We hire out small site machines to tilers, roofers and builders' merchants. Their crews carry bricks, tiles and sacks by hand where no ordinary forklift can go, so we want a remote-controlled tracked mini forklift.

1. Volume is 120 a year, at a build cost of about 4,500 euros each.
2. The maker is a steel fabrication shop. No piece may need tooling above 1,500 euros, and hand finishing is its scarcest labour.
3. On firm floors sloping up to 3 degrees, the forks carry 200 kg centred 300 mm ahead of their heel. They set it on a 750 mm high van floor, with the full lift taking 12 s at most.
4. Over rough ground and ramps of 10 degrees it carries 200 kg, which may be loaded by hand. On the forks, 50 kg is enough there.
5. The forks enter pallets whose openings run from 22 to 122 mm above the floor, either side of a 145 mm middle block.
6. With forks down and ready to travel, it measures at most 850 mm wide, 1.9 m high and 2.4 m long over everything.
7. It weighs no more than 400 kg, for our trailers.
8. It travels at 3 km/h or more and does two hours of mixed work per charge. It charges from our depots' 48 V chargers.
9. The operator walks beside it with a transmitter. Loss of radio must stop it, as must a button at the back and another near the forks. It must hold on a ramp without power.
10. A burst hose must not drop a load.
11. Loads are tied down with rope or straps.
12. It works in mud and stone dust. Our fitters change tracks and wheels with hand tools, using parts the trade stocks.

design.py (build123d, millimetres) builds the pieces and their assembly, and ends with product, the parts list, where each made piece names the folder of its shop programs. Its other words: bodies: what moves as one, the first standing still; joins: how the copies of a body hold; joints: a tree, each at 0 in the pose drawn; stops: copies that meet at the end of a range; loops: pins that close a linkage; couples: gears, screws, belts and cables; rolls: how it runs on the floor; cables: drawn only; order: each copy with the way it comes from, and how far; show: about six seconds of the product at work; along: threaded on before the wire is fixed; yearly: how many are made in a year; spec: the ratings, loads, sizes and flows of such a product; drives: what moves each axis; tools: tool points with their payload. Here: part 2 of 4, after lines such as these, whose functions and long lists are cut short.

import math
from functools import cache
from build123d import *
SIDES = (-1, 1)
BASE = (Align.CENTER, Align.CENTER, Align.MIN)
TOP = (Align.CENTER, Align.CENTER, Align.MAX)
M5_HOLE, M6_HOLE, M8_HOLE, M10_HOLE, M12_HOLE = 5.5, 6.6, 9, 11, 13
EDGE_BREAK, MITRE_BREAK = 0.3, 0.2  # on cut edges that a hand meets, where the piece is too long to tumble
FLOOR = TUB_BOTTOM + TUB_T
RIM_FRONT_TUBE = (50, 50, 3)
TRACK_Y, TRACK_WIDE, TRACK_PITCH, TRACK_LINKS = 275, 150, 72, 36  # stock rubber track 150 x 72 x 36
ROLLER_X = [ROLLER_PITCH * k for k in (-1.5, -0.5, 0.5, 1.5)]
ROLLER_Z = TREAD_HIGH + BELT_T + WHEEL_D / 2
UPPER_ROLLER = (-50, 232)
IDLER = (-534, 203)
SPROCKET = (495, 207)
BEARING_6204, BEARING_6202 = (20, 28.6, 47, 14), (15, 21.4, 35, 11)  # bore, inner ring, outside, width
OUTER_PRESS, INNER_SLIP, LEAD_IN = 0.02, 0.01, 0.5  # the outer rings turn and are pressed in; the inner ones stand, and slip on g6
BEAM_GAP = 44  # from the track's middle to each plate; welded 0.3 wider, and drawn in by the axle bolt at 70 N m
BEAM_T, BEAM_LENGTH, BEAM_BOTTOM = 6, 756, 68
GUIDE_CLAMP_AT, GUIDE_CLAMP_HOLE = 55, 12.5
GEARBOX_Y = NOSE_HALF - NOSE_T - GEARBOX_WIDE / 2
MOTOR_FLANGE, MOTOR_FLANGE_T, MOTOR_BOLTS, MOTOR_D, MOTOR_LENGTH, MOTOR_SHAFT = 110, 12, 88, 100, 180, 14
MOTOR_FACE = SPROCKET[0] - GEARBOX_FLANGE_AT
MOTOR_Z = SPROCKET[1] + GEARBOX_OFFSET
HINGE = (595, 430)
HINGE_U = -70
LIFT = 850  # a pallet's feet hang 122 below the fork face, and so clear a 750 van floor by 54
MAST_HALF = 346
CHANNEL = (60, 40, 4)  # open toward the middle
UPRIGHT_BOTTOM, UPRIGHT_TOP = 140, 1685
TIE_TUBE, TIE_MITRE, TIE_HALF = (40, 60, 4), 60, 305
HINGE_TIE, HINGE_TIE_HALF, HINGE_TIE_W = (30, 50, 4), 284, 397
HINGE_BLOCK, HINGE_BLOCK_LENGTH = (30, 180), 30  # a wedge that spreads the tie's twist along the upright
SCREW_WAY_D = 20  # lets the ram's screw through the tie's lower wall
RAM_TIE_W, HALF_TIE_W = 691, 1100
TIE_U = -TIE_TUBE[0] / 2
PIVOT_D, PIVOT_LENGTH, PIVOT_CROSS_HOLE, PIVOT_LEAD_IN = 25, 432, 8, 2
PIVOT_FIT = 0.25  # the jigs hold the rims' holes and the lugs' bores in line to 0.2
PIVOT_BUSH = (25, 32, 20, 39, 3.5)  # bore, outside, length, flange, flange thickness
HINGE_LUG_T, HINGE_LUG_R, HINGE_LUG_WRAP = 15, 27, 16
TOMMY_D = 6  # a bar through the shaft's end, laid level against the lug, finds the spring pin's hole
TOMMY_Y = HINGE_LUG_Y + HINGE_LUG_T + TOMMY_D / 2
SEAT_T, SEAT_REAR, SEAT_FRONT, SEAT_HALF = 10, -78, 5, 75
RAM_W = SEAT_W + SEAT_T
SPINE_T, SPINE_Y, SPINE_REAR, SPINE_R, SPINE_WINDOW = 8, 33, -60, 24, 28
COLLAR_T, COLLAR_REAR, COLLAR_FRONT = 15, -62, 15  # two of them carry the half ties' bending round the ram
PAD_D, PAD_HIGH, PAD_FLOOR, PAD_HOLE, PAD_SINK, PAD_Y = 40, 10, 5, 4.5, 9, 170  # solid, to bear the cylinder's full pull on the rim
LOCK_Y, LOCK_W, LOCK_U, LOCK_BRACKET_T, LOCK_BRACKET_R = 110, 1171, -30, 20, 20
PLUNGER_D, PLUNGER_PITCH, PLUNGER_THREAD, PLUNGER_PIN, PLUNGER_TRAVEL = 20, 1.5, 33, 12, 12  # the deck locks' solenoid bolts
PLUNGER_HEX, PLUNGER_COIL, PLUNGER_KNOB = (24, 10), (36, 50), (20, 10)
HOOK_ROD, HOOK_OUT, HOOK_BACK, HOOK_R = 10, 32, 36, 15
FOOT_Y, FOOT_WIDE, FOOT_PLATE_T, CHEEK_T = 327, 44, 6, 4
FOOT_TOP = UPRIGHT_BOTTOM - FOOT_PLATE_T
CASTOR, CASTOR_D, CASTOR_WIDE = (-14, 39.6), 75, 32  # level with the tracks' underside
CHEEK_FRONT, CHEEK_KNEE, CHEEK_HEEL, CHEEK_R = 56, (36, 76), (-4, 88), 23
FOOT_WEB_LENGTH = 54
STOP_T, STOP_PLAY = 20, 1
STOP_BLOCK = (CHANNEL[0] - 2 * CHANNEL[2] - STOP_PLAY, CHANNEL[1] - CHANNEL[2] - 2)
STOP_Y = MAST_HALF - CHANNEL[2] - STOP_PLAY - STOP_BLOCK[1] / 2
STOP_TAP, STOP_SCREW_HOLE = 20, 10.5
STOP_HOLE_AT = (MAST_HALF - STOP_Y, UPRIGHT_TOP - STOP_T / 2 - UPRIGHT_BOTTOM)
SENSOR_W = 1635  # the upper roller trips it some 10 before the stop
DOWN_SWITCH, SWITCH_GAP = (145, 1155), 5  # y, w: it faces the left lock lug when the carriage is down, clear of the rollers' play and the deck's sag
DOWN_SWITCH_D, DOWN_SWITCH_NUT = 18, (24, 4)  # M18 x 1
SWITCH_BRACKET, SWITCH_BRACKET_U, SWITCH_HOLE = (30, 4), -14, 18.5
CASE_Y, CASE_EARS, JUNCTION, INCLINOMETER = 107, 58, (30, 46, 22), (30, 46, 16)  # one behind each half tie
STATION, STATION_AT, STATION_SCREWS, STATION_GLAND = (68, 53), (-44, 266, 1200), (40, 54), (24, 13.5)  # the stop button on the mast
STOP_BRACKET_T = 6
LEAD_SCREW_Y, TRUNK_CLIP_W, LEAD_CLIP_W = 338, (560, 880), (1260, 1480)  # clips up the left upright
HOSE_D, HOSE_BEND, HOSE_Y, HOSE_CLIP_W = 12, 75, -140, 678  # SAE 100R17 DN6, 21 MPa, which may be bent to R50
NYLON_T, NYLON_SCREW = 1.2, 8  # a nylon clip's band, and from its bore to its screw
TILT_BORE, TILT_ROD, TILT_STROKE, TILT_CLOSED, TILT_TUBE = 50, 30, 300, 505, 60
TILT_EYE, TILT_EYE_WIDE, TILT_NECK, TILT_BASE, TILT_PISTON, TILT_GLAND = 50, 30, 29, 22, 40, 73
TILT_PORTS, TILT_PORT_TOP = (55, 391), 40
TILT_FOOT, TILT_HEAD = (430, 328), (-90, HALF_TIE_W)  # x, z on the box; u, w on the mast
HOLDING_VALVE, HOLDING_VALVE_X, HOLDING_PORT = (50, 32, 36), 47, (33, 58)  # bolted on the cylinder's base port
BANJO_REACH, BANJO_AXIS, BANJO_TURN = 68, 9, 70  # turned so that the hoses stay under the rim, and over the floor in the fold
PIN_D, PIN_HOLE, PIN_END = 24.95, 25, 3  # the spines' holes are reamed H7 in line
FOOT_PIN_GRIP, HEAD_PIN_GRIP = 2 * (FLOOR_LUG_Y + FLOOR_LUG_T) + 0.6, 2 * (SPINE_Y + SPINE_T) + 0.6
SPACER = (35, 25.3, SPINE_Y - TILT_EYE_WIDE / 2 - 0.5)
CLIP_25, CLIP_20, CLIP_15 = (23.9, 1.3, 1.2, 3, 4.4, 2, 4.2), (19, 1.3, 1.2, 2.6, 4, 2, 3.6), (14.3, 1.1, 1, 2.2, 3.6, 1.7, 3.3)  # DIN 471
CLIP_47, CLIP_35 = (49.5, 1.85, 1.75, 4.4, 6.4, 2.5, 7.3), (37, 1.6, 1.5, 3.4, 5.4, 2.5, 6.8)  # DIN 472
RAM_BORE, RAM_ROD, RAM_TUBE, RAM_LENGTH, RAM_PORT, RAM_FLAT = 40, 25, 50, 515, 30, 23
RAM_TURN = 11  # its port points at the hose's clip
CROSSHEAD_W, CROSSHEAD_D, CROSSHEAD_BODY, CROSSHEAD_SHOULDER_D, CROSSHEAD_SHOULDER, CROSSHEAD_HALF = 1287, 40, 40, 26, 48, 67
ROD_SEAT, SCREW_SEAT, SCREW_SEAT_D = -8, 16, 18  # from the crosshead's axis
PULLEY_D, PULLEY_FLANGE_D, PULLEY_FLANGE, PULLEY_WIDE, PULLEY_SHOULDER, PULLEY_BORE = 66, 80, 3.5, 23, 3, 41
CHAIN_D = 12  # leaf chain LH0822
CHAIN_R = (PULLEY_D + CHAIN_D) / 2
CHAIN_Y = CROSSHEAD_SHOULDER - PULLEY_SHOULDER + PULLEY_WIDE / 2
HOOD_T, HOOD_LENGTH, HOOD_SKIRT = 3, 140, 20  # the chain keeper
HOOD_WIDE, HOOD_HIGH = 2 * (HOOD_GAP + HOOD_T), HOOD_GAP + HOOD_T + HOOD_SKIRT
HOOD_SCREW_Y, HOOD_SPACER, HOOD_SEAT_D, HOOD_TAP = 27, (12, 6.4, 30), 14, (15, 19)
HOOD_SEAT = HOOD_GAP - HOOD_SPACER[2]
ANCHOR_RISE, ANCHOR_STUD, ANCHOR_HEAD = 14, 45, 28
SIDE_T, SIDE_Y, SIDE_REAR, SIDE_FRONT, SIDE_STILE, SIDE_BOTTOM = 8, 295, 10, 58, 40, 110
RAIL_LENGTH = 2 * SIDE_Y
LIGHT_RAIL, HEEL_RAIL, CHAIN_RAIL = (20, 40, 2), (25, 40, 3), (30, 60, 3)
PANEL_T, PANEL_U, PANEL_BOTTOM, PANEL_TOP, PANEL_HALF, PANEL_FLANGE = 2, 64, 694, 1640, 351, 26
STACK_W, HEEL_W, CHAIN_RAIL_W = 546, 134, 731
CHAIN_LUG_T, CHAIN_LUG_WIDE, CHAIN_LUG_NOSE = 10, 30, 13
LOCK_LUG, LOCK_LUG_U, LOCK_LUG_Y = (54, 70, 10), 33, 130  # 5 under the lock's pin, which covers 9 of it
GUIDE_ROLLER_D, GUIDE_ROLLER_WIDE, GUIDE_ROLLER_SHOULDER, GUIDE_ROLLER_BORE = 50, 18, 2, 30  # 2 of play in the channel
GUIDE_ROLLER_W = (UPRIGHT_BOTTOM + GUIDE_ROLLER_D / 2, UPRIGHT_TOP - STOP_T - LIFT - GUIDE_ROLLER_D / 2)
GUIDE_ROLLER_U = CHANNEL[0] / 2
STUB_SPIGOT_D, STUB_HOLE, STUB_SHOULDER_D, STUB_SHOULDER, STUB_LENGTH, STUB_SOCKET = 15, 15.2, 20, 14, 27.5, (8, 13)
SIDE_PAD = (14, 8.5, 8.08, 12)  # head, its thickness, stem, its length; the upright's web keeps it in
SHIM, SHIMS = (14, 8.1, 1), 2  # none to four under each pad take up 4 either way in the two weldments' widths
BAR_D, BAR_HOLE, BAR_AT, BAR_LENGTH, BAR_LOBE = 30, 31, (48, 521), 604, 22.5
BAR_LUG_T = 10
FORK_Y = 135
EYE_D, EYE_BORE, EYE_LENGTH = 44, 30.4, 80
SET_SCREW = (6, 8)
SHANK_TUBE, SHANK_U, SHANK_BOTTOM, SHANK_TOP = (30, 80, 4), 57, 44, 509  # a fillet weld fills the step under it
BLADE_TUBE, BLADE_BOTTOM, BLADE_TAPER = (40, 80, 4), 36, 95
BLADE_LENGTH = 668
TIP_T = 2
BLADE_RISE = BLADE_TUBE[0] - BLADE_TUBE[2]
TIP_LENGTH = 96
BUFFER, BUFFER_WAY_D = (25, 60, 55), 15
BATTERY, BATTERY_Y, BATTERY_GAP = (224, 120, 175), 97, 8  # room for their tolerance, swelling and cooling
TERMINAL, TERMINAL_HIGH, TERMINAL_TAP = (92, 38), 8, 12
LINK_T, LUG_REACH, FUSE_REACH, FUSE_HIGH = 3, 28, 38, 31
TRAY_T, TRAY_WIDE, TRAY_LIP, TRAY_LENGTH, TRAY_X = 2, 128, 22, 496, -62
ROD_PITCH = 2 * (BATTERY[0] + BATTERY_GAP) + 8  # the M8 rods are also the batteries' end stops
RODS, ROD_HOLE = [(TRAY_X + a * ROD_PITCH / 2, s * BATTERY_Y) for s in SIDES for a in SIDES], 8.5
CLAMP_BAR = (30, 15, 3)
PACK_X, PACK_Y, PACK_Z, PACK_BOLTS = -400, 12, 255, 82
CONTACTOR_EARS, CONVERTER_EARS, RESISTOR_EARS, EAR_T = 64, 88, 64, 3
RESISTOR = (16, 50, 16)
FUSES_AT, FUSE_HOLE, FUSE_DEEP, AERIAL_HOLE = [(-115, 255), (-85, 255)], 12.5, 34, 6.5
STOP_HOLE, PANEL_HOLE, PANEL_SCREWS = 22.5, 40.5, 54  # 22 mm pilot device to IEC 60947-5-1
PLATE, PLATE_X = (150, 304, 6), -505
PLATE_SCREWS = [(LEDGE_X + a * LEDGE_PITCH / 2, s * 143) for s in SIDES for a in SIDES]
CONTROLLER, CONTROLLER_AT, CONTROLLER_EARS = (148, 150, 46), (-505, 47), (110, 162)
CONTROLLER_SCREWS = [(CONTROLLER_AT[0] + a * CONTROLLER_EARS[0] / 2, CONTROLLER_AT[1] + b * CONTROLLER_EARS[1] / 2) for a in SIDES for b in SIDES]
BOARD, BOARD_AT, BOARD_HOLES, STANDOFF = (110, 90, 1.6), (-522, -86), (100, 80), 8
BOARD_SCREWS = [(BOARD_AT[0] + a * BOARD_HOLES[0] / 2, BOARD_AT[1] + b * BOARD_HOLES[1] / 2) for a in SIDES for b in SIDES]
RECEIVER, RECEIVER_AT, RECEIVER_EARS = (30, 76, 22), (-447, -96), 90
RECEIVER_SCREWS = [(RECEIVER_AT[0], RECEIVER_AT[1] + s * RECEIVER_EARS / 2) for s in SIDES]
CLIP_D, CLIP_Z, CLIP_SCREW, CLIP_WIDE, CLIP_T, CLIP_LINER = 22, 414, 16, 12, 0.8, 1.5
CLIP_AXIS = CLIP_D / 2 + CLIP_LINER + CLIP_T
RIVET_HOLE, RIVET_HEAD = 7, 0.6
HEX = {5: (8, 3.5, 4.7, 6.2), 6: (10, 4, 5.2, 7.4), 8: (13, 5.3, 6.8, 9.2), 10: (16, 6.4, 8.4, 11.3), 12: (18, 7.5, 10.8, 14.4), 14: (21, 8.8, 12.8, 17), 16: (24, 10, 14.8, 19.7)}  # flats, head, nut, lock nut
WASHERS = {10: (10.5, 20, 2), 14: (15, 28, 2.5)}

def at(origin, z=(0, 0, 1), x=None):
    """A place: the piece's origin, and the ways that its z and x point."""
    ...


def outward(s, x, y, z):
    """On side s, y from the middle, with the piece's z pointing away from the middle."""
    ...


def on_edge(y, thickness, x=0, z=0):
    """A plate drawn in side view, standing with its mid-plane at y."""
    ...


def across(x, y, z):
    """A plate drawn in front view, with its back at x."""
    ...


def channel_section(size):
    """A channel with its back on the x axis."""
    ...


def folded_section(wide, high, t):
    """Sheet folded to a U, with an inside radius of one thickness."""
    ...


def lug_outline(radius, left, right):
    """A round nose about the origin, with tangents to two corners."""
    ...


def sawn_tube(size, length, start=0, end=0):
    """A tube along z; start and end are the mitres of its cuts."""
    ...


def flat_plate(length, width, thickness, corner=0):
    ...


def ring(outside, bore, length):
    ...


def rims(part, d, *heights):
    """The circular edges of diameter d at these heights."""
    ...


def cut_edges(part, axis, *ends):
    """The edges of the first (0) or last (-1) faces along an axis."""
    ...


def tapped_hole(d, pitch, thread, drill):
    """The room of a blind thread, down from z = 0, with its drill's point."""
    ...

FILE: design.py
# ================================================================ mast
def upright(s):
    """The channel stands on z = 0 with its back on the x axis; its rear flange lies toward s on x."""
    with BuildPart() as part:
        extrude(channel_section(CHANNEL), UPRIGHT_TOP - UPRIGHT_BOTTOM)
        chamfer(cut_edges(part, Axis.Z, 0, -1), EDGE_BREAK)
        with Locations(Location((s * CHANNEL[0] / 2, *STOP_HOLE_AT), (0, s * 90, 0))):
            Hole(STOP_SCREW_HOLE / 2)
    return part.part


def make_right_upright():
    return upright(-1)


SENSOR_HOLE = Location((CHANNEL[0] / 2, MAST_HALF - STOP_Y, SENSOR_W - UPRIGHT_BOTTOM), (0, 90, 0))
LEAD_HOLES = [Location((CHANNEL[0] / 2, MAST_HALF - LEAD_SCREW_Y, w - UPRIGHT_BOTTOM), (0, 90, 0)) for w in TRUNK_CLIP_W + LEAD_CLIP_W]


def make_left_upright():
    with BuildPart() as part:
        add(upright(1))
        with Locations(SENSOR_HOLE):
            Hole(6, 2 * CHANNEL[2])  # M12 x 1
        with Locations(*LEAD_HOLES):
            Hole(2, 2 * CHANNEL[2])  # M4
    return part.part


def make_hinge_tie():
    return sawn_tube(HINGE_TIE, 2 * HINGE_TIE_HALF)


def make_hinge_block():
    half = HINGE_BLOCK[0] / 2
    slant = half * math.tan(math.radians(TIE_MITRE))
    with BuildPart() as block:
        with BuildSketch(Plane.XZ):
            Polygon((-half, 0), (half, 0), (half, HINGE_BLOCK_LENGTH + slant), (-half, HINGE_BLOCK_LENGTH - slant), align=None)
        extrude(amount=HINGE_BLOCK[1] / 2, both=True)
    return block.part


HOSE_HOLE = Location((-TIE_TUBE[0] / 2, RAM_TIE_W - HOSE_CLIP_W, TIE_HALF + HOSE_Y + HOSE_D / 2 + NYLON_SCREW), (0, -90, 0))


def make_ram_tie():
    with BuildPart() as tie:
        add(sawn_tube(TIE_TUBE, 2 * TIE_HALF, start=-TIE_MITRE, end=TIE_MITRE))
        fillet(cut_edges(tie, Axis.Z, 0, -1), MITRE_BREAK)
        with Locations(Location((0, 0, TIE_HALF), (90, 0, 0))):
            Hole(M12_HOLE / 2)
        with Locations(Location((0, TIE_TUBE[1] / 2, TIE_HALF), (-90, 0, 0))):
            Hole(SCREW_WAY_D / 2, 2 * TIE_TUBE[2])
        with Locations(HOSE_HOLE):
            Hole(2, 2 * TIE_TUBE[2])  # M4
    return tie.part


HALF_TIE_Y = SPINE_Y + SPINE_T
HALF_TIE_HOLES = [Location((-TIE_TUBE[0] / 2, 0, y - HALF_TIE_Y), (0, -90, 0)) for y in (CASE_Y - CASE_EARS / 2, CASE_Y + CASE_EARS / 2, PAD_Y)]


def make_half_tie():
    with BuildPart() as tie:
        add(sawn_tube(TIE_TUBE, TIE_HALF - HALF_TIE_Y, end=TIE_MITRE))
        with Locations(*HALF_TIE_HOLES):
            Hole(2, 2 * TIE_TUBE[2])  # M4
    return tie.part


def make_hinge_lug():
    front, tie = -HINGE_U, HINGE_TIE_W - HINGE[1]
    top, chin = tie + HINGE_TIE[1] / 2 + HINGE_LUG_WRAP, tie - HINGE_TIE[1] / 2 - HINGE_LUG_WRAP
    back = front - HINGE_TIE[0] - HINGE_LUG_WRAP / 2
    with BuildPart() as lug:
        with BuildSketch():
            add(lug_outline(HINGE_LUG_R, (back, chin), (front, top)))
            Polygon((back, chin), (front, chin), (front, top), align=None)
            with Locations((front, tie)):
                RectangleRounded(2 * HINGE_TIE[0], HINGE_TIE[1] + 0.4, 2 * HINGE_TIE[2] - 0.5, mode=Mode.SUBTRACT)
        extrude(amount=HINGE_LUG_T)
        Hole(PIVOT_BUSH[1] / 2)  # 32 H7
    return lug.part


def make_ram_seat():
    with BuildPart() as seat:
        with BuildSketch():
            with Locations((SEAT_REAR - TIE_U, 0)):
                RectangleRounded(SEAT_FRONT - SEAT_REAR, 2 * SEAT_HALF, 6, align=(Align.MIN, Align.CENTER))
        extrude(amount=SEAT_T)
        with Locations((0, 0), (-CHAIN_R, -CHAIN_Y), (-CHAIN_R, CHAIN_Y)):
            Hole(M12_HOLE / 2)
    return seat.part


def make_spine():
    foot, shoulder = RAM_W - TILT_HEAD[1], HALF_TIE_W + TIE_TUBE[1] / 2 + 15 - TILT_HEAD[1]
    front, rear = -TILT_HEAD[0], SPINE_REAR - TILT_HEAD[0]
    with BuildPart() as spine:
        with BuildSketch():
            add(lug_outline(SPINE_R, (rear, foot / 2), (front, shoulder)))
            Polygon((rear, foot), (front, foot), (front, shoulder), (rear, shoulder), align=None)
        extrude(amount=SPINE_T)
        chamfer(cut_edges(spine, Axis.Z, 0, -1), EDGE_BREAK)
        Hole(PIN_HOLE / 2)
        with Locations((front + TIE_U - (SPINE_Y + SPINE_T / 2) * math.tan(math.radians(RAM_TURN)), foot + RAM_PORT)):
            Hole(SPINE_WINDOW / 2)
    return spine.part


def make_ram_collar():
    with BuildPart() as collar:
        with BuildSketch():
            with Locations((COLLAR_REAR - TIE_U, 0)):
                RectangleRounded(COLLAR_FRONT - COLLAR_REAR, 2 * SPINE_Y, 4, align=(Align.MIN, Align.CENTER))
        extrude(amount=COLLAR_T)
        Hole((RAM_TUBE + 0.6) / 2)
    return collar.part


HALF_TIE_TOP = HALF_TIE_W + TIE_TUBE[1] / 2


def make_lock_bracket():
    with BuildPart() as bracket:
        with BuildSketch():
            Circle(LOCK_BRACKET_R)
            Rectangle(2 * LOCK_BRACKET_R, LOCK_W - HALF_TIE_TOP, align=(Align.CENTER, Align.MAX))
        extrude(amount=LOCK_BRACKET_T)
        Hole(PLUNGER_D / 2)  # M20 x 1.5
    return bracket.part


def make_lock_body():
    with BuildPart() as body:
        Cylinder(PLUNGER_D / 2, PLUNGER_THREAD, align=TOP)
        chamfer(body.edges().group_by(Axis.Z)[0], 0.6 * PLUNGER_PITCH)
        with BuildSketch():
            RegularPolygon(PLUNGER_HEX[0] / 2, 6, major_radius=False)
        extrude(amount=PLUNGER_HEX[1])
        with Locations((0, 0, PLUNGER_HEX[1])):
            Cylinder(PLUNGER_COIL[0] / 2, PLUNGER_COIL[1], align=BASE)
        Hole(PLUNGER_PIN / 2 + 0.03)
    return body.part


def make_lock_pin():
    """Let out by its spring; the knob frees it by hand."""
    with BuildPart() as pin:
        with Locations((0, 0, PLUNGER_HEX[1] + PLUNGER_COIL[1] + 0.3)):
            Cylinder(PLUNGER_KNOB[0] / 2, PLUNGER_KNOB[1], align=BASE)
            Cylinder(PLUNGER_PIN / 2, PLUNGER_THREAD + PLUNGER_TRAVEL + PLUNGER_HEX[1] + PLUNGER_COIL[1] + 0.3, align=TOP)
        chamfer(pin.edges().group_by(Axis.Z)[0] + pin.edges().group_by(Axis.Z)[-1], 1)
    return pin.part


def make_switch_bracket():
    with BuildPart() as bracket:
        with BuildSketch():
            Circle(SWITCH_BRACKET[0] / 2)
            Rectangle(SWITCH_BRACKET[0], DOWN_SWITCH[1] - HALF_TIE_TOP, align=(Align.CENTER, Align.MAX))
        extrude(amount=SWITCH_BRACKET[1])
        Hole(SWITCH_HOLE / 2)
    return bracket.part


STATION_HOLES = [(s * STATION_SCREWS[0] / 2, s * STATION_SCREWS[1] / 2) for s in SIDES]


def make_stop_bracket():
    """About the middle of the stop button's box, seen from the right; it stands on the left half tie."""
    half, foot, front = STATION[0] / 2, HALF_TIE_TOP - STATION_AT[2], -STATION_AT[0]
    with BuildPart() as bracket:
        with BuildSketch() as outline:
            Polygon((front - TIE_TUBE[0], foot), (front, foot), (half, -half), (half, half), (-half, half), (-half, -half), align=None)
            fillet(outline.vertices().group_by(Axis.Y)[-1], 5)
        extrude(amount=STOP_BRACKET_T)
        with Locations(*STATION_HOLES):
            Hole(M5_HOLE / 2)
    return bracket.part


def make_foot_plate():
    return flat_plate(CHANNEL[0], FOOT_WIDE, FOOT_PLATE_T, 2)


def from_castor(u, w):
    return u - CASTOR[0], w - CASTOR[1]


def make_foot_cheek():
    with BuildPart() as cheek:
        with BuildSketch():
            add(lug_outline(CHEEK_R, from_castor(*CHEEK_KNEE), from_castor(*CHEEK_HEEL)))
            Polygon(from_castor(*CHEEK_HEEL), from_castor(*CHEEK_KNEE), from_castor(CHEEK_FRONT, FOOT_TOP), from_castor(0, FOOT_TOP), align=None)
        extrude(amount=CHEEK_T)
        Hole(6.25)
    return cheek.part


def make_foot_web():
    return flat_plate(FOOT_WEB_LENGTH, FOOT_WIDE - 2 * CHEEK_T, CHEEK_T)


def make_rope_hook():
    with BuildPart() as hook:
        with BuildLine() as path:
            FilletPolyline((0, 0), (0, HOOK_OUT), (-HOOK_BACK, HOOK_OUT), radius=HOOK_R)
        with BuildSketch(Plane.XZ):
            Circle(HOOK_ROD / 2)
        sweep(path=path.line)
    return hook.part


def make_stop_block():
    with BuildPart() as block:
        add(flat_plate(*STOP_BLOCK, STOP_T, 2))
        with Locations(Location((STOP_BLOCK[0] / 2, 0, STOP_T / 2), (0, 90, 0))):
            CounterBoreHole(5, STOP_SCREW_HOLE / 2, STOP_BLOCK[0] - STOP_TAP)  # M10; the screw's tip goes on into the front flange
    return block.part


def make_pivot_shaft():
    with BuildPart() as shaft:
        Cylinder((PIVOT_D - PIVOT_FIT) / 2, PIVOT_LENGTH)
        chamfer(shaft.edges().filter_by(GeomType.CIRCLE), PIVOT_LEAD_IN)
        for d, z in ((PIVOT_CROSS_HOLE, 0), (TOMMY_D, -TOMMY_Y)):
            with Locations(Location((0, 0, z), (0, 90, 0))):
                Hole(d / 2)
    return shaft.part


def make_pivot_bush():
    bore, outside, length, flange, t = PIVOT_BUSH
    with BuildPart() as bush:
        Cylinder(flange / 2, t, align=BASE)
        Cylinder(outside / 2, length - t, align=TOP)
        Hole(bore / 2)
        chamfer(rims(bush, outside, t - length) + rims(bush, bore, t - length, t), 0.6)
    return bush.part


def pin_half(grip):
    return grip / 2 + CLIP_25[1] + PIN_END


def cylinder_pin(grip):
    with BuildPart() as pin:
        Cylinder(PIN_D / 2, 2 * pin_half(grip))
        chamfer(pin.edges().filter_by(GeomType.CIRCLE), 1)
        with Locations((0, 0, grip / 2), (0, 0, -grip / 2 - CLIP_25[1])):
            add(ring(PIN_D + 2, CLIP_25[0], CLIP_25[1]), mode=Mode.SUBTRACT)
    return pin.part


def make_foot_pin():
    return cylinder_pin(FOOT_PIN_GRIP)


def make_head_pin():
    return cylinder_pin(HEAD_PIN_GRIP)


def make_pin_spacer():
    return ring(*SPACER)


def make_support_wheel():
    with BuildPart() as tyre:
        Cylinder(CASTOR_D / 2, CASTOR_WIDE)
        fillet(tyre.edges().filter_by(GeomType.CIRCLE), 5)
        Hole(29)
    return tyre.part


def make_support_wheel_hub():
    with BuildPart() as hub:
        Cylinder(29, CASTOR_WIDE - 2)
        Hole(9.05)
    return hub.part


def make_support_wheel_sleeve():
    with BuildPart() as sleeve:
        Cylinder(9, FOOT_WIDE - 2 * CHEEK_T)
        with Locations(Plane.XY.offset(CASTOR_WIDE / 2 - 0.9), Plane.YX.offset(CASTOR_WIDE / 2 - 0.9)):
            Cylinder(14, 1.5, align=BASE)  # thread guards
        Hole(6.1)
    return sleeve.part


# ================================================================ hydraulics
def cylinder_eye(x, toward):
    with BuildPart() as eye:
        with Locations((x + toward * TILT_NECK / 2, 0, 0)):
            Box(TILT_NECK, TILT_EYE_WIDE, TILT_EYE * 0.8)
        with Locations(Location((x, 0, 0), (90, 0, 0))):
            Cylinder(TILT_EYE / 2, TILT_EYE_WIDE)
            Hole(12.6)
    return eye.part


def make_tilt_barrel():
    front = TILT_CLOSED - TILT_NECK - 12
    with BuildPart() as barrel:
        with Locations(Plane.YZ.offset(TILT_NECK)):
            Cylinder(TILT_TUBE / 2, front - TILT_NECK, align=BASE)
        chamfer(barrel.edges().filter_by(GeomType.CIRCLE), 2)
        with Locations(*[(x, 0, TILT_PORT_TOP) for x in TILT_PORTS]):
            Cylinder(12.35, TILT_PORT_TOP, align=TOP)
            Hole(8.35, 12)  # G 3/8
            Hole(3, TILT_PORT_TOP)
        with Locations(Plane.YZ.offset(TILT_NECK + TILT_BASE)):
            Cylinder(TILT_BORE / 2, front - TILT_GLAND - TILT_NECK - TILT_BASE, align=BASE, mode=Mode.SUBTRACT)
            Cylinder(TILT_ROD / 2 + 0.05, front, align=BASE, mode=Mode.SUBTRACT)
        with Locations(Plane.YZ.offset(front - 10)):
            add(ring(TILT_TUBE + 2, TILT_TUBE - 2, 1.5), mode=Mode.SUBTRACT)  # the joint of the screwed gland
        add(cylinder_eye(0, 1))
    return barrel.part


def make_tilt_rod():
    tail = TILT_NECK + TILT_BASE
    with BuildPart() as rod:
        with Locations(Plane.YZ.offset(tail)):
            Cylinder(TILT_BORE / 2 - 0.05, TILT_PISTON, align=BASE)
            Cylinder(TILT_ROD / 2, TILT_CLOSED - TILT_NECK + 2 - tail, align=BASE)
        add(cylinder_eye(TILT_CLOSED, -1))
    return rod.part


# The holding valve has the cylinder's coordinates: a port on each side for the valve bank's hoses, and one ahead for the rod side.
HOLDING_PORTS = [at((HOLDING_PORT[0], s * HOLDING_VALVE[1] / 2, HOLDING_PORT[1]), (0, s, 0), tuple(Vector(-1, 0, 0).rotate(Axis.Y, -BANJO_TURN))) for s in SIDES]
HOLDING_OUTLET = across(HOLDING_VALVE_X + HOLDING_VALVE[0] / 2, 0, HOLDING_PORT[1])


def make_holding_valve():
    top = TILT_PORT_TOP + HOLDING_VALVE[2]
    with BuildPart() as valve:
        with Locations((HOLDING_VALVE_X, 0, TILT_PORT_TOP)):
            Box(*HOLDING_VALVE, align=BASE)
        with Locations((TILT_PORTS[0], 0, TILT_PORT_TOP)):
            Cylinder(8.35, 11, align=TOP)  # its hollow bolt, G 3/8
        with BuildSketch(Plane.XY.offset(top)):
            with Locations((TILT_PORTS[0], 0)):
                RegularPolygon(11, 6, major_radius=False)
            with Locations(*[(HOLDING_PORT[0], s * 8) for s in SIDES]):
                RegularPolygon(6.5, 6, major_radius=False)  # the two cartridges' caps
        extrude(amount=7)
        with Locations(*HOLDING_PORTS):
            Hole(8.35, 12)  # G 3/8
        with Locations(HOLDING_OUTLET):
            Hole(6.58, 12)  # G 1/4
    return valve.part


RAM_TOP = CROSSHEAD_W + ROD_SEAT - RAM_W


def make_ram_barrel():
    with BuildPart() as barrel:
        Cylinder(RAM_TUBE / 2, RAM_LENGTH, align=BASE)
        chamfer(barrel.edges().filter_by(GeomType.CIRCLE), 1)
        with Locations((0, 0, 38)):
            Cylinder(RAM_BORE / 2, LIFT / 2 + 28, align=BASE, mode=Mode.SUBTRACT)
            Cylinder(RAM_ROD / 2 + 0.03, RAM_LENGTH, align=BASE, mode=Mode.SUBTRACT)
        Cylinder(6, 22, align=BASE, mode=Mode.SUBTRACT)  # M12
        with Locations(Location((0, -RAM_FLAT, RAM_PORT), (90, 0, 0))):
            Box(30, 26, 5, align=BASE, mode=Mode.SUBTRACT)
            Hole(6.58, 12)  # G 1/4
    return barrel.part


def make_ram_rod():
    with BuildPart() as rod:
        with Locations((0, 0, 40)):
            Cylinder(RAM_BORE / 2 - 0.05, 24, align=BASE)
            Cylinder(RAM_ROD / 2 - 0.02, RAM_TOP - 40, align=BASE)
        with Locations((0, 0, RAM_TOP)):
            Hole(5, 22)  # M10
    return rod.part


CROSSHEAD_JOURNAL = BEARING_6204[0] - INNER_SLIP
CROSSHEAD_GROOVE = CROSSHEAD_SHOULDER + BEARING_6204[3]


def make_crosshead():
    """It lies along z; the ram pushes along x."""
    with BuildPart() as head:
        for d, half in ((CROSSHEAD_D, CROSSHEAD_BODY), (CROSSHEAD_SHOULDER_D, CROSSHEAD_SHOULDER), (CROSSHEAD_JOURNAL, CROSSHEAD_HALF)):
            Cylinder(d / 2, 2 * half)
        chamfer(rims(head, CROSSHEAD_JOURNAL, -CROSSHEAD_HALF, CROSSHEAD_HALF), LEAD_IN)
        with Locations((0, 0, CROSSHEAD_GROOVE), (0, 0, -CROSSHEAD_GROOVE - CLIP_20[1])):
            add(ring(CROSSHEAD_SHOULDER_D, CLIP_20[0], CLIP_20[1]), mode=Mode.SUBTRACT)
        with Locations(Plane.YZ.offset(ROD_SEAT)):
            Cylinder(RAM_ROD / 2, CROSSHEAD_D, align=TOP, mode=Mode.SUBTRACT)
            Hole(M10_HOLE / 2)
        with Locations(Plane.YZ.offset(SCREW_SEAT)):
            Cylinder(SCREW_SEAT_D / 2, CROSSHEAD_D, align=BASE, mode=Mode.SUBTRACT)
        with Locations(*[across(HOOD_SEAT, 0, s * HOOD_SCREW_Y) for s in SIDES]):
            Cylinder(HOOD_SEAT_D / 2, CROSSHEAD_D, align=BASE, mode=Mode.SUBTRACT)
            add(tapped_hole(6, 1, *HOOD_TAP), mode=Mode.SUBTRACT)
    return head.part


def make_chain_keeper():
    """A hood over both pulleys; its top lies on z = 0."""
    with BuildPart() as hood:
        with BuildSketch(Plane.YZ):
            add(folded_section(HOOD_WIDE, HOOD_HIGH, HOOD_T))
        extrude(amount=HOOD_LENGTH / 2, both=True)
        with GridLocations(2 * HOOD_SCREW_Y, 0, 2, 1):
            Hole(M6_HOLE / 2)
    return hood.part


def make_keeper_spacer():
    return ring(*HOOD_SPACER)


def bearing_seat(bearing, clip, shoulder, wide):
    """The room for a bearing and its circlip, open toward +z."""
    seat = bearing[2] - OUTER_PRESS
    with BuildPart() as room:
        with Locations((0, 0, shoulder)):
            Cylinder(seat / 2, wide - shoulder, align=BASE)
        with Locations((0, 0, shoulder + bearing[3])):
            Cylinder(clip[0] / 2, clip[1], align=BASE)
        with Locations((0, 0, wide)):
            Cone(seat / 2, seat / 2 + LEAD_IN, LEAD_IN, align=TOP)
    return room.part


def make_chain_pulley():
    with BuildPart() as pulley:
        Cylinder(PULLEY_D / 2, PULLEY_WIDE, align=BASE)
        with Locations((0, 0, 0), (0, 0, PULLEY_WIDE - PULLEY_FLANGE)):
            Cylinder(PULLEY_FLANGE_D / 2, PULLEY_FLANGE, align=BASE)
        chamfer(rims(pulley, PULLEY_FLANGE_D, 0, PULLEY_WIDE), LEAD_IN)
        Hole(PULLEY_BORE / 2)
        add(bearing_seat(BEARING_6204, CLIP_47, PULLEY_SHOULDER, PULLEY_WIDE), mode=Mode.SUBTRACT)
    return pulley.part


def make_chain_anchor():
    with BuildPart() as anchor:
        Cylinder(6, ANCHOR_STUD, align=TOP)
        Box(14, 17, ANCHOR_HEAD, align=BASE)
        with Locations((0, 0, ANCHOR_HEAD)):
            Box(14, CHAIN_D + 0.4, 12, align=TOP, mode=Mode.SUBTRACT)
    return anchor.part


def make_banjo():
    with BuildPart() as banjo:
        Cylinder(8.35, 11, align=TOP)  # G 3/8
        Cylinder(12, 18, align=BASE)
        with BuildSketch(Plane.XY.offset(18)):
            RegularPolygon(11, 6, major_radius=False)
        extrude(amount=7)
        with Locations(Plane((-BANJO_REACH, 0, BANJO_AXIS), z_dir=(1, 0, 0))):
            Cylinder(5, BANJO_REACH, align=BASE)
            Cylinder(8.5, 44, align=BASE)  # crimped ferrule
    return banjo.part


def make_hose_end():
    with BuildPart() as end:
        Cylinder(6.58, 10, align=TOP)  # G 1/4
        with BuildSketch():
            RegularPolygon(9.5, 6, major_radius=False)
        extrude(amount=10)
        Cylinder(8.5, 40, align=BASE)
    return end.part


def make_pressure_switch():
    with BuildPart() as switch:
        Cylinder(6.58, 10, align=TOP)  # G 1/4
        with BuildSketch():
            RegularPolygon(12, 6, major_radius=False)
        extrude(amount=20)
        Cylinder(11, 45, align=BASE)
    return switch.part


# The power pack lies across the box; its origin is on the pump's axis, in the middle of the manifold.
PACK_DROP = PACK_Z - FLOOR
VALVE_BLOCK, VALVE_BLOCK_AT = (84, 44, 80), (24, 0, 60)
VALVE_PORTS = [Plane((VALVE_BLOCK_AT[0] + VALVE_BLOCK[0] / 2, 0, z), (0, 1, 0), (1, 0, 0)).location for z in (73, 100, 127)]
GAUGE_PORT = outward(1, 48, VALVE_BLOCK[1] / 2, 115)  # in the lift line, behind its check valve
VALVE_SCREWS, VALVE_SCREW_SEAT = [(-6, 0), (32, 0)], 133
PUMP_STUDS = [(s * 14, -142, 54) for s in SIDES]
SOLENOID_X, SOLENOID_END = 66, -138
VALVE_COILS = [(x, z) for z in (82, 120) for x in (5, 43)]


def make_pump_manifold():
    with BuildPart() as manifold:
        with BuildSketch(Plane.XZ):
            RectangleRounded(120, 120, 16)
            Rectangle(PACK_BOLTS + 24, PACK_DROP, align=(Align.CENTER, Align.MAX))
        extrude(amount=22, both=True)
        with Locations(Plane.YZ.offset(60)):
            Cylinder(11, 22, align=BASE)  # relief valve
        with Locations(*[(a * PACK_BOLTS / 2, 0, -PACK_DROP) for a in SIDES]):
            Cylinder(5, 20, align=BASE, mode=Mode.SUBTRACT)  # M10
        with Locations(*[(x, y, VALVE_BLOCK_AT[2]) for x, y in VALVE_SCREWS]):
            Hole(3, 20)  # M6
    return manifold.part


def make_pump_motor():
    with BuildPart() as motor:
        with Locations(Plane.XZ.offset(22)):
            Cylinder(45, 138, align=BASE)
        fillet(motor.edges().group_by(Axis.Y)[0], 10)
        with Locations(*PUMP_STUDS):
            Cylinder(3, 16, align=TOP)
    return motor.part


def make_pump_solenoid():
    with BuildPart() as solenoid:
        with Locations(Plane((SOLENOID_X, SOLENOID_END + 68, 0), (1, 0, 0), (0, -1, 0))):
            Cylinder(19, 55, align=BASE)
            with Locations((0, -9), (0, 9)):
                Cylinder(3, 68, align=BASE)
        with Locations((45, -97, 0)):
            Box(10, 30, 16, align=(Align.MIN, Align.CENTER, Align.CENTER))
    return solenoid.part


def make_oil_tank():
    with BuildPart() as tank:
        with Locations((0, 80, 0)):
            Box(168, 116, 160)
        fillet(tank.edges(), 10)
        with Locations((0, 80, 0)):
            Box(160, 108, 140, mode=Mode.SUBTRACT)
        with Locations((55, 112, 80)):
            Cylinder(17, 16, align=BASE)  # filler and breather
    return tank.part


def make_valve_block():
    with BuildPart() as block:
        with Locations(VALVE_BLOCK_AT):
            Box(*VALVE_BLOCK, align=BASE)
        with Locations(*VALVE_PORTS, GAUGE_PORT):
            Hole(6.58, 12)  # G 1/4
        with Locations(*[(x, y, VALVE_SCREW_SEAT + 7) for x, y in VALVE_SCREWS]):
            CounterBoreHole(3.3, 5.5, 7)
    return block.part


def make_valve_coils():
    with BuildPart() as coils:
        with Locations(Plane.XZ.offset(VALVE_BLOCK[1] / 2)):
            with Locations(*VALVE_COILS):
                Cylinder(17.5, 42, align=BASE)
                Cylinder(9, 50, align=BASE)
                Box(39, 39, 2, align=BASE)
    return coils.part

# ================================================================ carriage and forks
def make_carriage_side():
    waist, top = GUIDE_ROLLER_W[1] + 40, PANEL_TOP - 5
    with BuildPart() as side:
        with BuildSketch():
            Polygon((SIDE_REAR, SIDE_BOTTOM), (SIDE_FRONT, SIDE_BOTTOM), (SIDE_FRONT, PANEL_BOTTOM), (PANEL_U, PANEL_BOTTOM), (PANEL_U, top),
                    (PANEL_U - SIDE_STILE, top), (PANEL_U - SIDE_STILE, waist + 60), (SIDE_REAR, waist), align=None)
            with Locations(BAR_AT):
                Circle(BAR_LOBE)
        extrude(amount=SIDE_T)
        chamfer(cut_edges(side, Axis.Z, 0, -1), EDGE_BREAK)
        with Locations(BAR_AT):
            Hole(BAR_HOLE / 2)
        with Locations(*[(GUIDE_ROLLER_U, w) for w in GUIDE_ROLLER_W]):
            Hole(STUB_HOLE / 2)
    return side.part


def make_light_rail():
    return sawn_tube(LIGHT_RAIL, RAIL_LENGTH)


def make_chain_rail():
    return sawn_tube(CHAIN_RAIL, RAIL_LENGTH)


def make_heel_rail():
    with BuildPart() as rail:
        add(sawn_tube(HEEL_RAIL, RAIL_LENGTH))
        with Locations(*[Location((0, -HEEL_RAIL[1] / 2, SIDE_Y + s * FORK_Y), (90, 0, 0)) for s in SIDES]):
            CounterBoreHole(M8_HOLE / 2, BUFFER_WAY_D / 2, 2 * HEEL_RAIL[2])
    return rail.part


def make_backrest():
    """Its front face lies on z = 0, and its flanges wrap the uprights."""
    with BuildPart() as panel:
        with BuildSketch(Plane.YZ):
            add(folded_section(2 * PANEL_HALF, PANEL_FLANGE, PANEL_T))
        extrude(amount=PANEL_TOP - PANEL_BOTTOM)
        chamfer({*cut_edges(panel, Axis.X, 0, -1), *cut_edges(panel, Axis.Z, -1)}, EDGE_BREAK)
    return panel.part


def make_chain_lug():
    with BuildPart() as lug:
        with BuildSketch():
            with Locations((-CHAIN_LUG_NOSE, 0)):
                RectangleRounded(PANEL_U - 4 - TIE_U - CHAIN_R + CHAIN_LUG_NOSE, CHAIN_LUG_WIDE, 4, align=(Align.MIN, Align.CENTER))
        extrude(amount=CHAIN_LUG_T)
        Hole(M12_HOLE / 2)
    return lug.part


def make_lock_lug():
    return flat_plate(*LOCK_LUG, 4)


def make_bar_lug():
    with BuildPart() as lug:
        with BuildSketch():
            Circle(BAR_LOBE)
            Rectangle(LIGHT_RAIL[0], STACK_W - BAR_AT[1], align=(Align.CENTER, Align.MIN))
        extrude(amount=BAR_LUG_T)
        Hole(BAR_HOLE / 2)
        with Locations(Location((-BAR_LOBE, 0, BAR_LUG_T / 2), (0, -90, 0))):
            Hole(SET_SCREW[0] / 2, BAR_LOBE)
    return lug.part


STUB_SPIGOT = SIDE_T - 2
STUB_JOURNAL = BEARING_6202[0] - INNER_SLIP
STUB_GROOVE = STUB_SHOULDER + BEARING_6202[3]


def make_stub_axle():
    with BuildPart() as stub:
        Cylinder(STUB_SPIGOT_D / 2, STUB_SPIGOT, align=TOP)  # plug welded from inside
        Cylinder(STUB_SHOULDER_D / 2, STUB_SHOULDER, align=BASE)
        Cylinder(STUB_JOURNAL / 2, STUB_LENGTH, align=BASE)
        chamfer(rims(stub, STUB_JOURNAL, STUB_LENGTH), LEAD_IN)
        with Locations((0, 0, STUB_GROOVE)):
            add(ring(STUB_SHOULDER_D, CLIP_15[0], CLIP_15[1]), mode=Mode.SUBTRACT)
        with Locations((0, 0, STUB_LENGTH)):
            Hole(STUB_SOCKET[0] / 2, STUB_SOCKET[1])
        chamfer(rims(stub, STUB_SOCKET[0], STUB_LENGTH), LEAD_IN)
    return stub.part


def make_guide_roller():
    with BuildPart() as roller:
        Cylinder(GUIDE_ROLLER_D / 2, GUIDE_ROLLER_WIDE, align=BASE)
        chamfer(roller.edges().filter_by(GeomType.CIRCLE), 1)
        Hole(GUIDE_ROLLER_BORE / 2)
        add(bearing_seat(BEARING_6202, CLIP_35, GUIDE_ROLLER_SHOULDER, GUIDE_ROLLER_WIDE), mode=Mode.SUBTRACT)
    return roller.part


def make_side_pad():
    head, t, stem, length = SIDE_PAD
    with BuildPart() as pad:
        Cylinder(head / 2, t, align=BASE)
        Cylinder(stem / 2, length, align=TOP)
        chamfer(rims(pad, stem, -length), LEAD_IN)
    return pad.part


def make_pad_shim():
    return ring(*SHIM)


def make_fork_bar():
    with BuildPart() as bar:
        Cylinder(BAR_D / 2, BAR_LENGTH)
        chamfer(bar.edges().filter_by(GeomType.CIRCLE), 1)
    return bar.part


def make_fork_eye():
    with BuildPart() as eye:
        Cylinder(EYE_D / 2, EYE_LENGTH)
        Hole(EYE_BORE / 2)
        chamfer(rims(eye, EYE_D, -EYE_LENGTH / 2, EYE_LENGTH / 2) + rims(eye, EYE_BORE, -EYE_LENGTH / 2, EYE_LENGTH / 2), 1)
        with Locations(Plane.YZ.offset(EYE_D / 2)):
            Hole(SET_SCREW[0] / 2, EYE_D / 2)
    return eye.part


SHANK_LENGTH = SHANK_TOP - SHANK_BOTTOM
SHANK_COPE = (BAR_AT[0] - SHANK_U, BAR_AT[1] - SHANK_BOTTOM)


def make_fork_shank():
    with BuildPart() as shank:
        add(sawn_tube(SHANK_TUBE, SHANK_LENGTH))
        chamfer(cut_edges(shank, Axis.Z, 0), EDGE_BREAK)
        with Locations(Location((SHANK_COPE[0], 0, SHANK_COPE[1]), (90, 0, 0))):
            Hole(EYE_D / 2)  # coped for the eye
    return shank.part


BLADE_UNDERSIDE = Plane((-BLADE_TUBE[0] / 2, 0, BLADE_LENGTH - BLADE_TAPER), (BLADE_RISE, 0, BLADE_TAPER), (-BLADE_TAPER, 0, BLADE_RISE))


def make_fork_blade():
    """It lies along z with its top toward +x."""
    with BuildPart() as blade:
        add(sawn_tube(BLADE_TUBE, BLADE_LENGTH))
        split(bisect_by=BLADE_UNDERSIDE, keep=Keep.BOTTOM)
    return blade.part


def make_tip_plate():
    return flat_plate(TIP_LENGTH, BLADE_TUBE[1] - BLADE_TUBE[2], TIP_T, 3)


def make_heel_buffer():
    with BuildPart() as buffer:
        Box(*BUFFER, align=TOP)
        fillet(buffer.edges().filter_by(Axis.Z), 3)
        Hole(4, 18)  # M8, in a bonded steel plate
    return buffer.part


# ================================================================ batteries and electrics
def make_battery():
    with BuildPart() as battery:
        Box(BATTERY[0] - 2, BATTERY[1] - 2, BATTERY[2], align=BASE)
        with Locations((0, 0, BATTERY[2])):
            Box(*BATTERY[:2], 22, align=TOP)  # lid
        fillet(battery.edges().filter_by(Axis.Z), 4)
        with Locations(*[(a * TERMINAL[0], TERMINAL[1], BATTERY[2]) for a in SIDES]):
            Cylinder(8, TERMINAL_HIGH, align=BASE)
            with Locations((0, 0, TERMINAL_HIGH)):
                Hole(3, TERMINAL_TAP)  # M6
    return battery.part


LINK_PITCH = BATTERY[0] + BATTERY_GAP - 2 * TERMINAL[0]


def make_battery_link():
    with BuildPart() as link:
        with BuildSketch():
            SlotCenterToCenter(LINK_PITCH, 20)
        extrude(amount=LINK_T)
        with GridLocations(LINK_PITCH, 0, 2, 1):
            Hole(3.5)
    return link.part


def make_cable_lug():
    with BuildPart() as lug:
        with BuildSketch():
            SlotCenterPoint((5, 0), (0, 0), 14)
        extrude(amount=LINK_T)
        with Locations(Plane.YZ.offset(LUG_REACH)):
            with Locations((0, 5)):
                Cylinder(4.8, 16, align=TOP)
        Hole(3.2)
    return lug.part


def make_main_fuse():
    with BuildPart() as fuse:
        with BuildSketch():
            SlotCenterPoint((FUSE_REACH / 2, 0), (0, 0), 21)
        extrude(amount=LINK_T)
        Hole(3.2)
        with Locations((FUSE_REACH, 0, 0)):
            Cylinder(10, 6, align=TOP)
            Box(22, 20, 13, align=BASE)  # the fuse
            Cylinder(9, FUSE_HIGH, align=BASE)  # the cap over its stud
    return fuse.part


def make_battery_tray():
    with BuildPart() as tray:
        with BuildSketch(Plane.YZ):
            add(folded_section(TRAY_WIDE, TRAY_LIP, TRAY_T))
        extrude(amount=TRAY_LENGTH / 2, both=True)
        with GridLocations(ROD_PITCH, 0, 2, 1):
            Hole(ROD_HOLE / 2)
    return tray.part


def make_clamp_bar():
    with BuildPart() as bar:
        extrude(channel_section(CLAMP_BAR), TRAY_LENGTH / 2, both=True)
        with Locations(*[Location((0, 0, a * ROD_PITCH / 2), (90, 0, 0)) for a in SIDES]):
            Hole(M8_HOLE / 2)
    return bar.part


def on_plate(places):
    return [(x - PLATE_X, y) for x, y in places]


def make_electrics_plate():
    with BuildPart() as plate:
        add(flat_plate(*PLATE, 5))
        for d, places in ((M5_HOLE, PLATE_SCREWS), (5, CONTROLLER_SCREWS), (4, RECEIVER_SCREWS), (3, BOARD_SCREWS)):
            with Locations(*on_plate(places)):
                Hole(d / 2)
    return plate.part


def make_control_board():
    with BuildPart() as board:
        add(flat_plate(*BOARD))
        with GridLocations(*BOARD_HOLES, 2, 2):
            Hole(1.6)
    return board.part


def make_standoff():
    with BuildPart() as standoff:
        with BuildSketch():
            RegularPolygon(2.75, 6, major_radius=False)
        extrude(amount=STANDOFF)
        Cylinder(1.5, 6, align=TOP)
        with Locations((0, 0, STANDOFF)):
            Hole(1.5, 6)
    return standoff.part


def eared_case(size, ears, hole):
    """A case on a flange, with a screw hole at each end of y."""
    with BuildPart() as case:
        Box(*size, align=BASE)
        fillet(case.edges().filter_by(Axis.Z), 3)
        with BuildSketch():
            SlotCenterToCenter(ears, 12, rotation=90)
        extrude(amount=EAR_T)
        with GridLocations(0, ears, 1, 2):
            Hole(hole / 2)
    return case.part


def make_contactor():
    with BuildPart() as contactor:
        add(eared_case((46, 46, 58), CONTACTOR_EARS, 5.5))
        with Locations((-12, 0, 58), (12, 0, 58)):
            Cylinder(4, 12, align=BASE)
    return contactor.part


def make_fuse_holder():
    with BuildPart() as holder:
        Cylinder(7.5, 3, align=BASE)
        Cylinder(6, 12, align=BASE)  # the cap, which brings the fuse out
        Cylinder(6, 12, align=TOP)  # M12 x 1
        Cylinder(5, FUSE_DEEP - 6, align=TOP)
        Box(4.8, 0.8, FUSE_DEEP, align=TOP)
    return holder.part


def make_converter():
    with BuildPart() as converter:
        add(eared_case((74, 74, 32), CONVERTER_EARS, 5.5))
        with Locations((0, 0, 32)):
            with GridLocations(0, 9, 1, 7):
                Box(74, 5, 8, align=TOP, mode=Mode.SUBTRACT)
    return converter.part


def make_receiver():
    return eared_case(RECEIVER, RECEIVER_EARS, 4.5)


def make_precharge_resistor():
    with BuildPart() as resistor:
        add(eared_case(RESISTOR, RESISTOR_EARS, 5.5))
        with Locations((0, 0, RESISTOR[2])):
            with GridLocations(5, 0, 3, 1):
                Box(1.5, RESISTOR[1], 2, align=TOP, mode=Mode.SUBTRACT)  # cooling ribs
    return resistor.part


def make_junction_box():
    return eared_case(JUNCTION, CASE_EARS, 4.5)


def make_inclinometer():
    return eared_case(INCLINOMETER, CASE_EARS, 4.5)


def make_controller():
    with BuildPart() as controller:
        Box(*CONTROLLER, align=BASE)
        Box(CONTROLLER[0], CONTROLLER_EARS[1] + 12, EAR_T, align=BASE)
        with Locations((4, 0, CONTROLLER[2])):
            with GridLocations(0, 10, 1, 14):
                Box(CONTROLLER[0] - 58, 5, 6, align=TOP, mode=Mode.SUBTRACT)  # fins
        with GridLocations(*CONTROLLER_EARS, 2, 2):
            Hole(2.75)
    return controller.part


def make_controller_plugs():
    with BuildPart() as plugs:
        Box(24, 144, 3, align=BASE)
        with GridLocations(0, 18, 1, 8):
            Box(18, 13, 12, align=BASE)
    return plugs.part


def make_controller_terminals():
    with BuildPart() as terminals:
        Box(18, 136, 4, align=BASE)
        with GridLocations(0, 16.5, 1, 9):
            Box(18, 2, 12, align=BASE)
    return terminals.part


def panel_unit(deep):
    """A round unit that goes through the wall from outside, with a flange for two screws."""
    with BuildPart() as unit:
        with BuildSketch():
            RectangleRounded(PANEL_SCREWS + 12, 50, 8)
        extrude(amount=EAR_T)
        Cylinder(20, deep, align=TOP)
        with GridLocations(PANEL_SCREWS, 0, 2, 1):
            Hole(2.25)
    return unit.part


def make_isolator():
    with BuildPart() as isolator:
        add(panel_unit(36))
        Cylinder(14, 14, align=BASE)
        with Locations((-11, 0, -36), (11, 0, -36)):
            Cylinder(4, 14, align=TOP)
        with Locations((0, 0, 14)):
            Hole(5.05, 12)
        with Locations((0, 0, 2)):
            Cylinder(8.1, 3.1, align=BASE, mode=Mode.SUBTRACT)  # the key's bayonet
    return isolator.part


def make_isolator_key():
    with BuildPart() as key:
        with Locations((0, 0, 2)):
            Cylinder(5, 16, align=BASE)
            Cylinder(8, 3, align=BASE)
        with BuildSketch(Plane.XY.offset(15)):
            SlotOverall(44, 12, rotation=90)
        extrude(amount=16)
    return key.part


def make_charge_socket():
    with BuildPart() as socket:
        add(panel_unit(30))
        Cylinder(19, 12, align=BASE)
        with Locations((0, 0, 12)):
            with PolarLocations(8, 3):
                Hole(2, 14)
    return socket.part


def make_charge_gauge():
    with BuildPart() as gauge:
        add(panel_unit(16))
        Box(36, 26, 7, align=BASE)
    return gauge.part


def make_aerial():
    with BuildPart() as aerial:
        Cylinder(3, 8, align=TOP)
        Cylinder(5.5, 32, align=BASE)
        with Locations(Location((0, 0, 26), (-90, 0, 0))):
            Cone(5, 3.5, 105, align=BASE)
    return aerial.part


def make_stop_body():
    with BuildPart() as body:
        Cylinder(14.75, 11, align=BASE)
        fillet(body.edges().group_by(Axis.Z)[-1], 1.2)
        Cylinder(11, 13, align=TOP)
        with Locations((0, 0, 11)):
            Hole(9.15, 5.8)
    return body.part


def make_stop_head():
    with BuildPart() as head:
        with Locations((0, 0, 20)):
            Cylinder(20, 19, align=BASE)
        fillet(head.edges().group_by(Axis.Z)[-1], 9.5)
        with Locations((0, 0, 10.2)):
            Cylinder(9, 20, align=BASE)
    return head.part


def make_stop_nut():
    with BuildPart() as nut:
        with Locations((0, 0, -2)):
            Cylinder(14.5, 6, align=TOP)
        with PolarLocations(14.5, 12):
            Hole(1.45)
        Hole(11)
    return nut.part


def make_stop_contacts():
    with BuildPart() as contacts:
        with Locations((0, 0, -13)):
            Box(29.5, 29.5, 6, align=TOP)
        with Locations((0, 0, -19)):
            with GridLocations(10, 0, 2, 1):
                Box(9.7, 38, 28, align=TOP)
    return contacts.part


def make_mast_stop_box():
    """With its collar and cable gland, and two threaded inserts in its back."""
    side, high = STATION
    with BuildPart() as box:
        add(flat_plate(side, side, high, 5))
        fillet(box.edges().group_by(Axis.Z)[-1], 2)
        with Locations((0, 0, high)):
            Cylinder(14.75, 11, align=BASE)
        with Locations((0, 0, high + 11)):
            Hole(9.15, 5.8)
        with Locations(at((0, side / 2, STATION_GLAND[1]), (0, 1, 0))):
            Cylinder(11, STATION_GLAND[0], align=BASE)
        with Locations(*[(x, -y) for x, y in STATION_HOLES]):
            Cylinder(2.5, 10, align=BASE, mode=Mode.SUBTRACT)  # M5
    return box.part


def proximity_switch(d):
    with BuildPart() as switch:
        Cylinder(d / 2, 40, align=BASE)  # threaded, pitch 1
        Cylinder(4, 46, align=BASE)
    return switch.part


def make_lift_switch():
    return proximity_switch(12)


def make_down_switch():
    return proximity_switch(DOWN_SWITCH_D)


def make_down_switch_nut():
    with BuildPart() as nut:
        add(hexagon(*DOWN_SWITCH_NUT))
        Hole(DOWN_SWITCH_D / 2)
    return nut.part


def make_rest_pad():
    with BuildPart() as pad:
        Cylinder(PAD_D / 2, PAD_HIGH, align=BASE)
        chamfer(pad.edges().group_by(Axis.Z)[-1], 1)
        with Locations((0, 0, PAD_HIGH)):
            CounterBoreHole(PAD_HOLE / 2, PAD_SINK / 2, PAD_HIGH - PAD_FLOOR)
    return pad.part


def p_clip(axis, wide, t, bend, screw, hole):
    """A band round a bore along y, at the height axis, with both legs toward +x."""
    loop, knee, leg, end = axis - t / 2, bend + t / 2, 1.5 * t + 0.2, screw + wide / 2  # on the band's middle
    fall = math.asin((axis - leg - knee) / (loop + knee))
    foot = (loop + knee) * math.cos(fall)
    with BuildPart() as band:
        with BuildLine(Plane.XZ) as path:
            Line((end, t / 2), (0, t / 2))
            CenterArc((0, axis), loop, -90, -270 - math.degrees(fall))
            CenterArc((foot, leg + knee), knee, 180 - math.degrees(fall), 90 + math.degrees(fall))
            Line((foot, leg), (end, leg))
        with BuildSketch(Plane((end, 0, t / 2), (0, 1, 0), (-1, 0, 0))):
            Rectangle(wide, t)
        sweep(path=path.line)
        with Locations((screw, 0)):
            Cylinder(hole / 2, 10, mode=Mode.SUBTRACT)
        fillet(band.edges().filter_by(Axis.Z).group_by(Axis.X)[-1], 0.4 * wide)
    return band.part


def make_hose_clip():
    return p_clip(CLIP_AXIS, CLIP_WIDE, CLIP_T, 1.5, CLIP_SCREW, 5.3)


@cache
def make_nylon_clip(d):
    return p_clip(d / 2 + NYLON_T, 10, NYLON_T, 1, d / 2 + NYLON_SCREW, 4.4)


def make_rivet_nut():
    with BuildPart() as nut:
        Cylinder(3.95, RIVET_HEAD, align=BASE)
        add(shank(RIVET_HOLE - 0.1, 11.9))
        with Locations((0, 0, RIVET_HEAD)):
            CounterBoreHole(2.5, 2.8, 7)
    return nut.part


def make_clip_liner():
    with BuildPart() as liner:
        with BuildSketch(Plane.YZ) as channel:
            with Locations((0, CLIP_LINER / 2)):
                Rectangle(CLIP_WIDE + 2.4, 2 * CLIP_T + CLIP_LINER)
            with Locations((0, CLIP_T / 2)):
                Rectangle(CLIP_WIDE + 0.1, CLIP_T + 0.1, mode=Mode.SUBTRACT)
            with Locations((0, -0.5)):
                Rectangle(CLIP_WIDE - 4, 1.2, mode=Mode.SUBTRACT)
        extrude(amount=8.4)
        revolve(channel.sketch, axis=Axis((0, 0, CLIP_AXIS), (0, 1, 0)), revolution_arc=301)
        split(bisect_by=Plane.XY)
    return liner.part


# ================================================================ standard parts
def hexagon(flats, high):
    corner = flats / math.sqrt(3)
    bevel = corner - flats / 2
    with BuildPart() as part:
        with BuildSketch():
            RegularPolygon(corner, 6)
        extrude(amount=high)
        with BuildSketch(Plane.XZ):
            Polygon((0, 0), (flats / 2, 0), (corner + 0.1, 0.8 * bevel), (corner + 0.1, high - 0.8 * bevel), (flats / 2, high), (0, high), align=None)
        revolve(axis=Axis.Z, mode=Mode.INTERSECT)
    return part.part


def shank(d, length):
    with BuildPart() as part:
        Cylinder(d / 2, length, align=TOP)
        chamfer(part.edges().group_by(Axis.Z)[0], min(0.6, 0.12 * d))
    return part.part


@cache
def make_hex_bolt(d, length):
    with BuildPart() as bolt:
        add(hexagon(*HEX[d][:2]))
        add(shank(d, length))
    return bolt.part


@cache
def make_nut(d, high=None):
    with BuildPart() as nut:
        add(hexagon(HEX[d][0], high or HEX[d][2]))
        Hole(d / 2)
    return nut.part


def make_weld_nut():
    with BuildPart() as nut:
        add(hexagon(17, 8))
        Cylinder(GUIDE_CLAMP_HOLE / 2 - 0.1, 1.1, align=TOP)  # pilot
        Hole(5)
    return nut.part


def make_spring_pin():
    with BuildPart() as pin:
        Cylinder(PIVOT_CROSS_HOLE / 2, RIM_FRONT_TUBE[0], align=TOP)
        chamfer(pin.edges().filter_by(GeomType.CIRCLE), 1.8, 0.75)
        Hole(PIVOT_CROSS_HOLE / 2 - 1.5)
        Box(0.96, PIVOT_CROSS_HOLE, RIM_FRONT_TUBE[0], align=(Align.CENTER, Align.MAX, Align.MAX), mode=Mode.SUBTRACT)
    return pin.part


@cache
def make_lock_nut(d):
    flats, _, high, collar = HEX[d]
    with BuildPart() as nut:
        add(hexagon(flats, high))
        with Locations((0, 0, high)):
            Cone(0.47 * flats, 0.4 * flats, collar - high, align=BASE)
        Hole(d / 2)
    return nut.part


@cache
def make_washer(d):
    bore, outside, t = WASHERS[d]
    return ring(outside, bore, t)


@cache
def make_screw(d, length, head, high, crown):
    """A socket or pan head screw; crown is the radius of the head's edge."""
    with BuildPart() as screw:
        if head:
            Cylinder(head / 2, high, align=BASE)
            fillet(screw.edges().group_by(Axis.Z)[-1], crown)
        add(shank(d, length))
        with BuildSketch(Plane.XY.offset(high)):
            RegularPolygon(0.3 * d, 6, major_radius=False)
        extrude(amount=-0.45 * d, mode=Mode.SUBTRACT)
    return screw.part


@cache
def make_inner_ring(bearing):
    return ring(bearing[1], bearing[0], bearing[3])


@cache
def make_outer_ring(bearing):
    with BuildPart() as outer:
        add(ring(bearing[2], bearing[1] + 0.1, bearing[3]))
        chamfer(rims(outer, bearing[2], 0, bearing[3]), 0.3)
        with Locations(Plane.XY.offset(bearing[3]), Plane.YX):
            Hole(0.43 * bearing[2], 0.4)  # down to the rubber seal on each side
    return outer.part


@cache
def make_circlip(clip):
    groove, _, t, band, lug, hole, gap = clip
    inner, aside = groove / 2, gap / 2 + hole
    with BuildPart() as part:
        with BuildSketch() as flat:
            with Locations((0, 0.2 * band)):
                Circle(inner + 0.8 * band)
            with Locations(*[(s * aside, -0.6 * inner) for s in SIDES]):
                Rectangle(2 * hole, inner + lug, align=(Align.CENTER, Align.MAX))
            Circle(inner + lug, mode=Mode.INTERSECT)
            Circle(inner, mode=Mode.SUBTRACT)
            Rectangle(gap, inner + 2 * lug, align=(Align.CENTER, Align.MAX), mode=Mode.SUBTRACT)
            fillet(flat.vertices(), 0.15 * band)
            with Locations(*[(s * aside, -math.sqrt((inner + lug - hole) ** 2 - aside**2)) for s in SIDES]):
                Circle(hole / 2, mode=Mode.SUBTRACT)
        extrude(amount=t)
    return part.part


@cache
def make_bore_circlip(clip):
    groove, _, t, band, lug, hole, gap = clip
    outer = groove / 2
    reach, aside = outer - lug + hole, gap / 2 + hole
    turn = math.asin(aside / reach)
    with BuildPart() as part:
        with BuildSketch() as flat:
            Circle(outer + band)
            with Locations((0, -0.2 * band)):
                Circle(outer - 0.8 * band, mode=Mode.SUBTRACT)
            with Locations(Rot(0, 0, math.degrees(turn)) * Pos(-gap / 4, -outer)):
                Rectangle(2 * hole + gap / 2, 2 * lug)
            mirror(about=Plane.YZ)
            Circle(outer, mode=Mode.INTERSECT)
            Rectangle(gap, groove, align=(Align.CENTER, Align.MAX), mode=Mode.SUBTRACT)
            fillet(flat.vertices(), 0.2 * band)
            with Locations(*[(s * aside, -reach * math.cos(turn)) for s in SIDES]):
                Circle(hole / 2, mode=Mode.SUBTRACT)
        extrude(amount=t)
    return part.part


# ================================================================ assembly
WHEEL_CENTRES = [*[(x, ROLLER_Z) for x in ROLLER_X], UPPER_ROLLER, IDLER]
WHEELS = [outward(s, x, TRACK_Y, z) for s in SIDES for x, z in WHEEL_CENTRES]
FLIP = Rot(180, 0, 0)
WHEEL_ENDS = [wheel * turn for wheel in WHEELS for turn in (Pos(), FLIP)]
BEAM_PLATES = [s * (TRACK_Y + k * (BEAM_GAP + BEAM_T / 2)) for s in SIDES for k in (1, -1)]
GEARBOXES = [on_edge(s * GEARBOX_Y, 0, *SPROCKET) for s in SIDES]
MOTORS = [at((MOTOR_FACE, s * GEARBOX_Y, MOTOR_Z), (1, 0, 0), (0, 0, 1)) for s in SIDES]
BRAKES = [motor * Pos(0, 0, -MOTOR_LENGTH) * FLIP for motor in MOTORS]
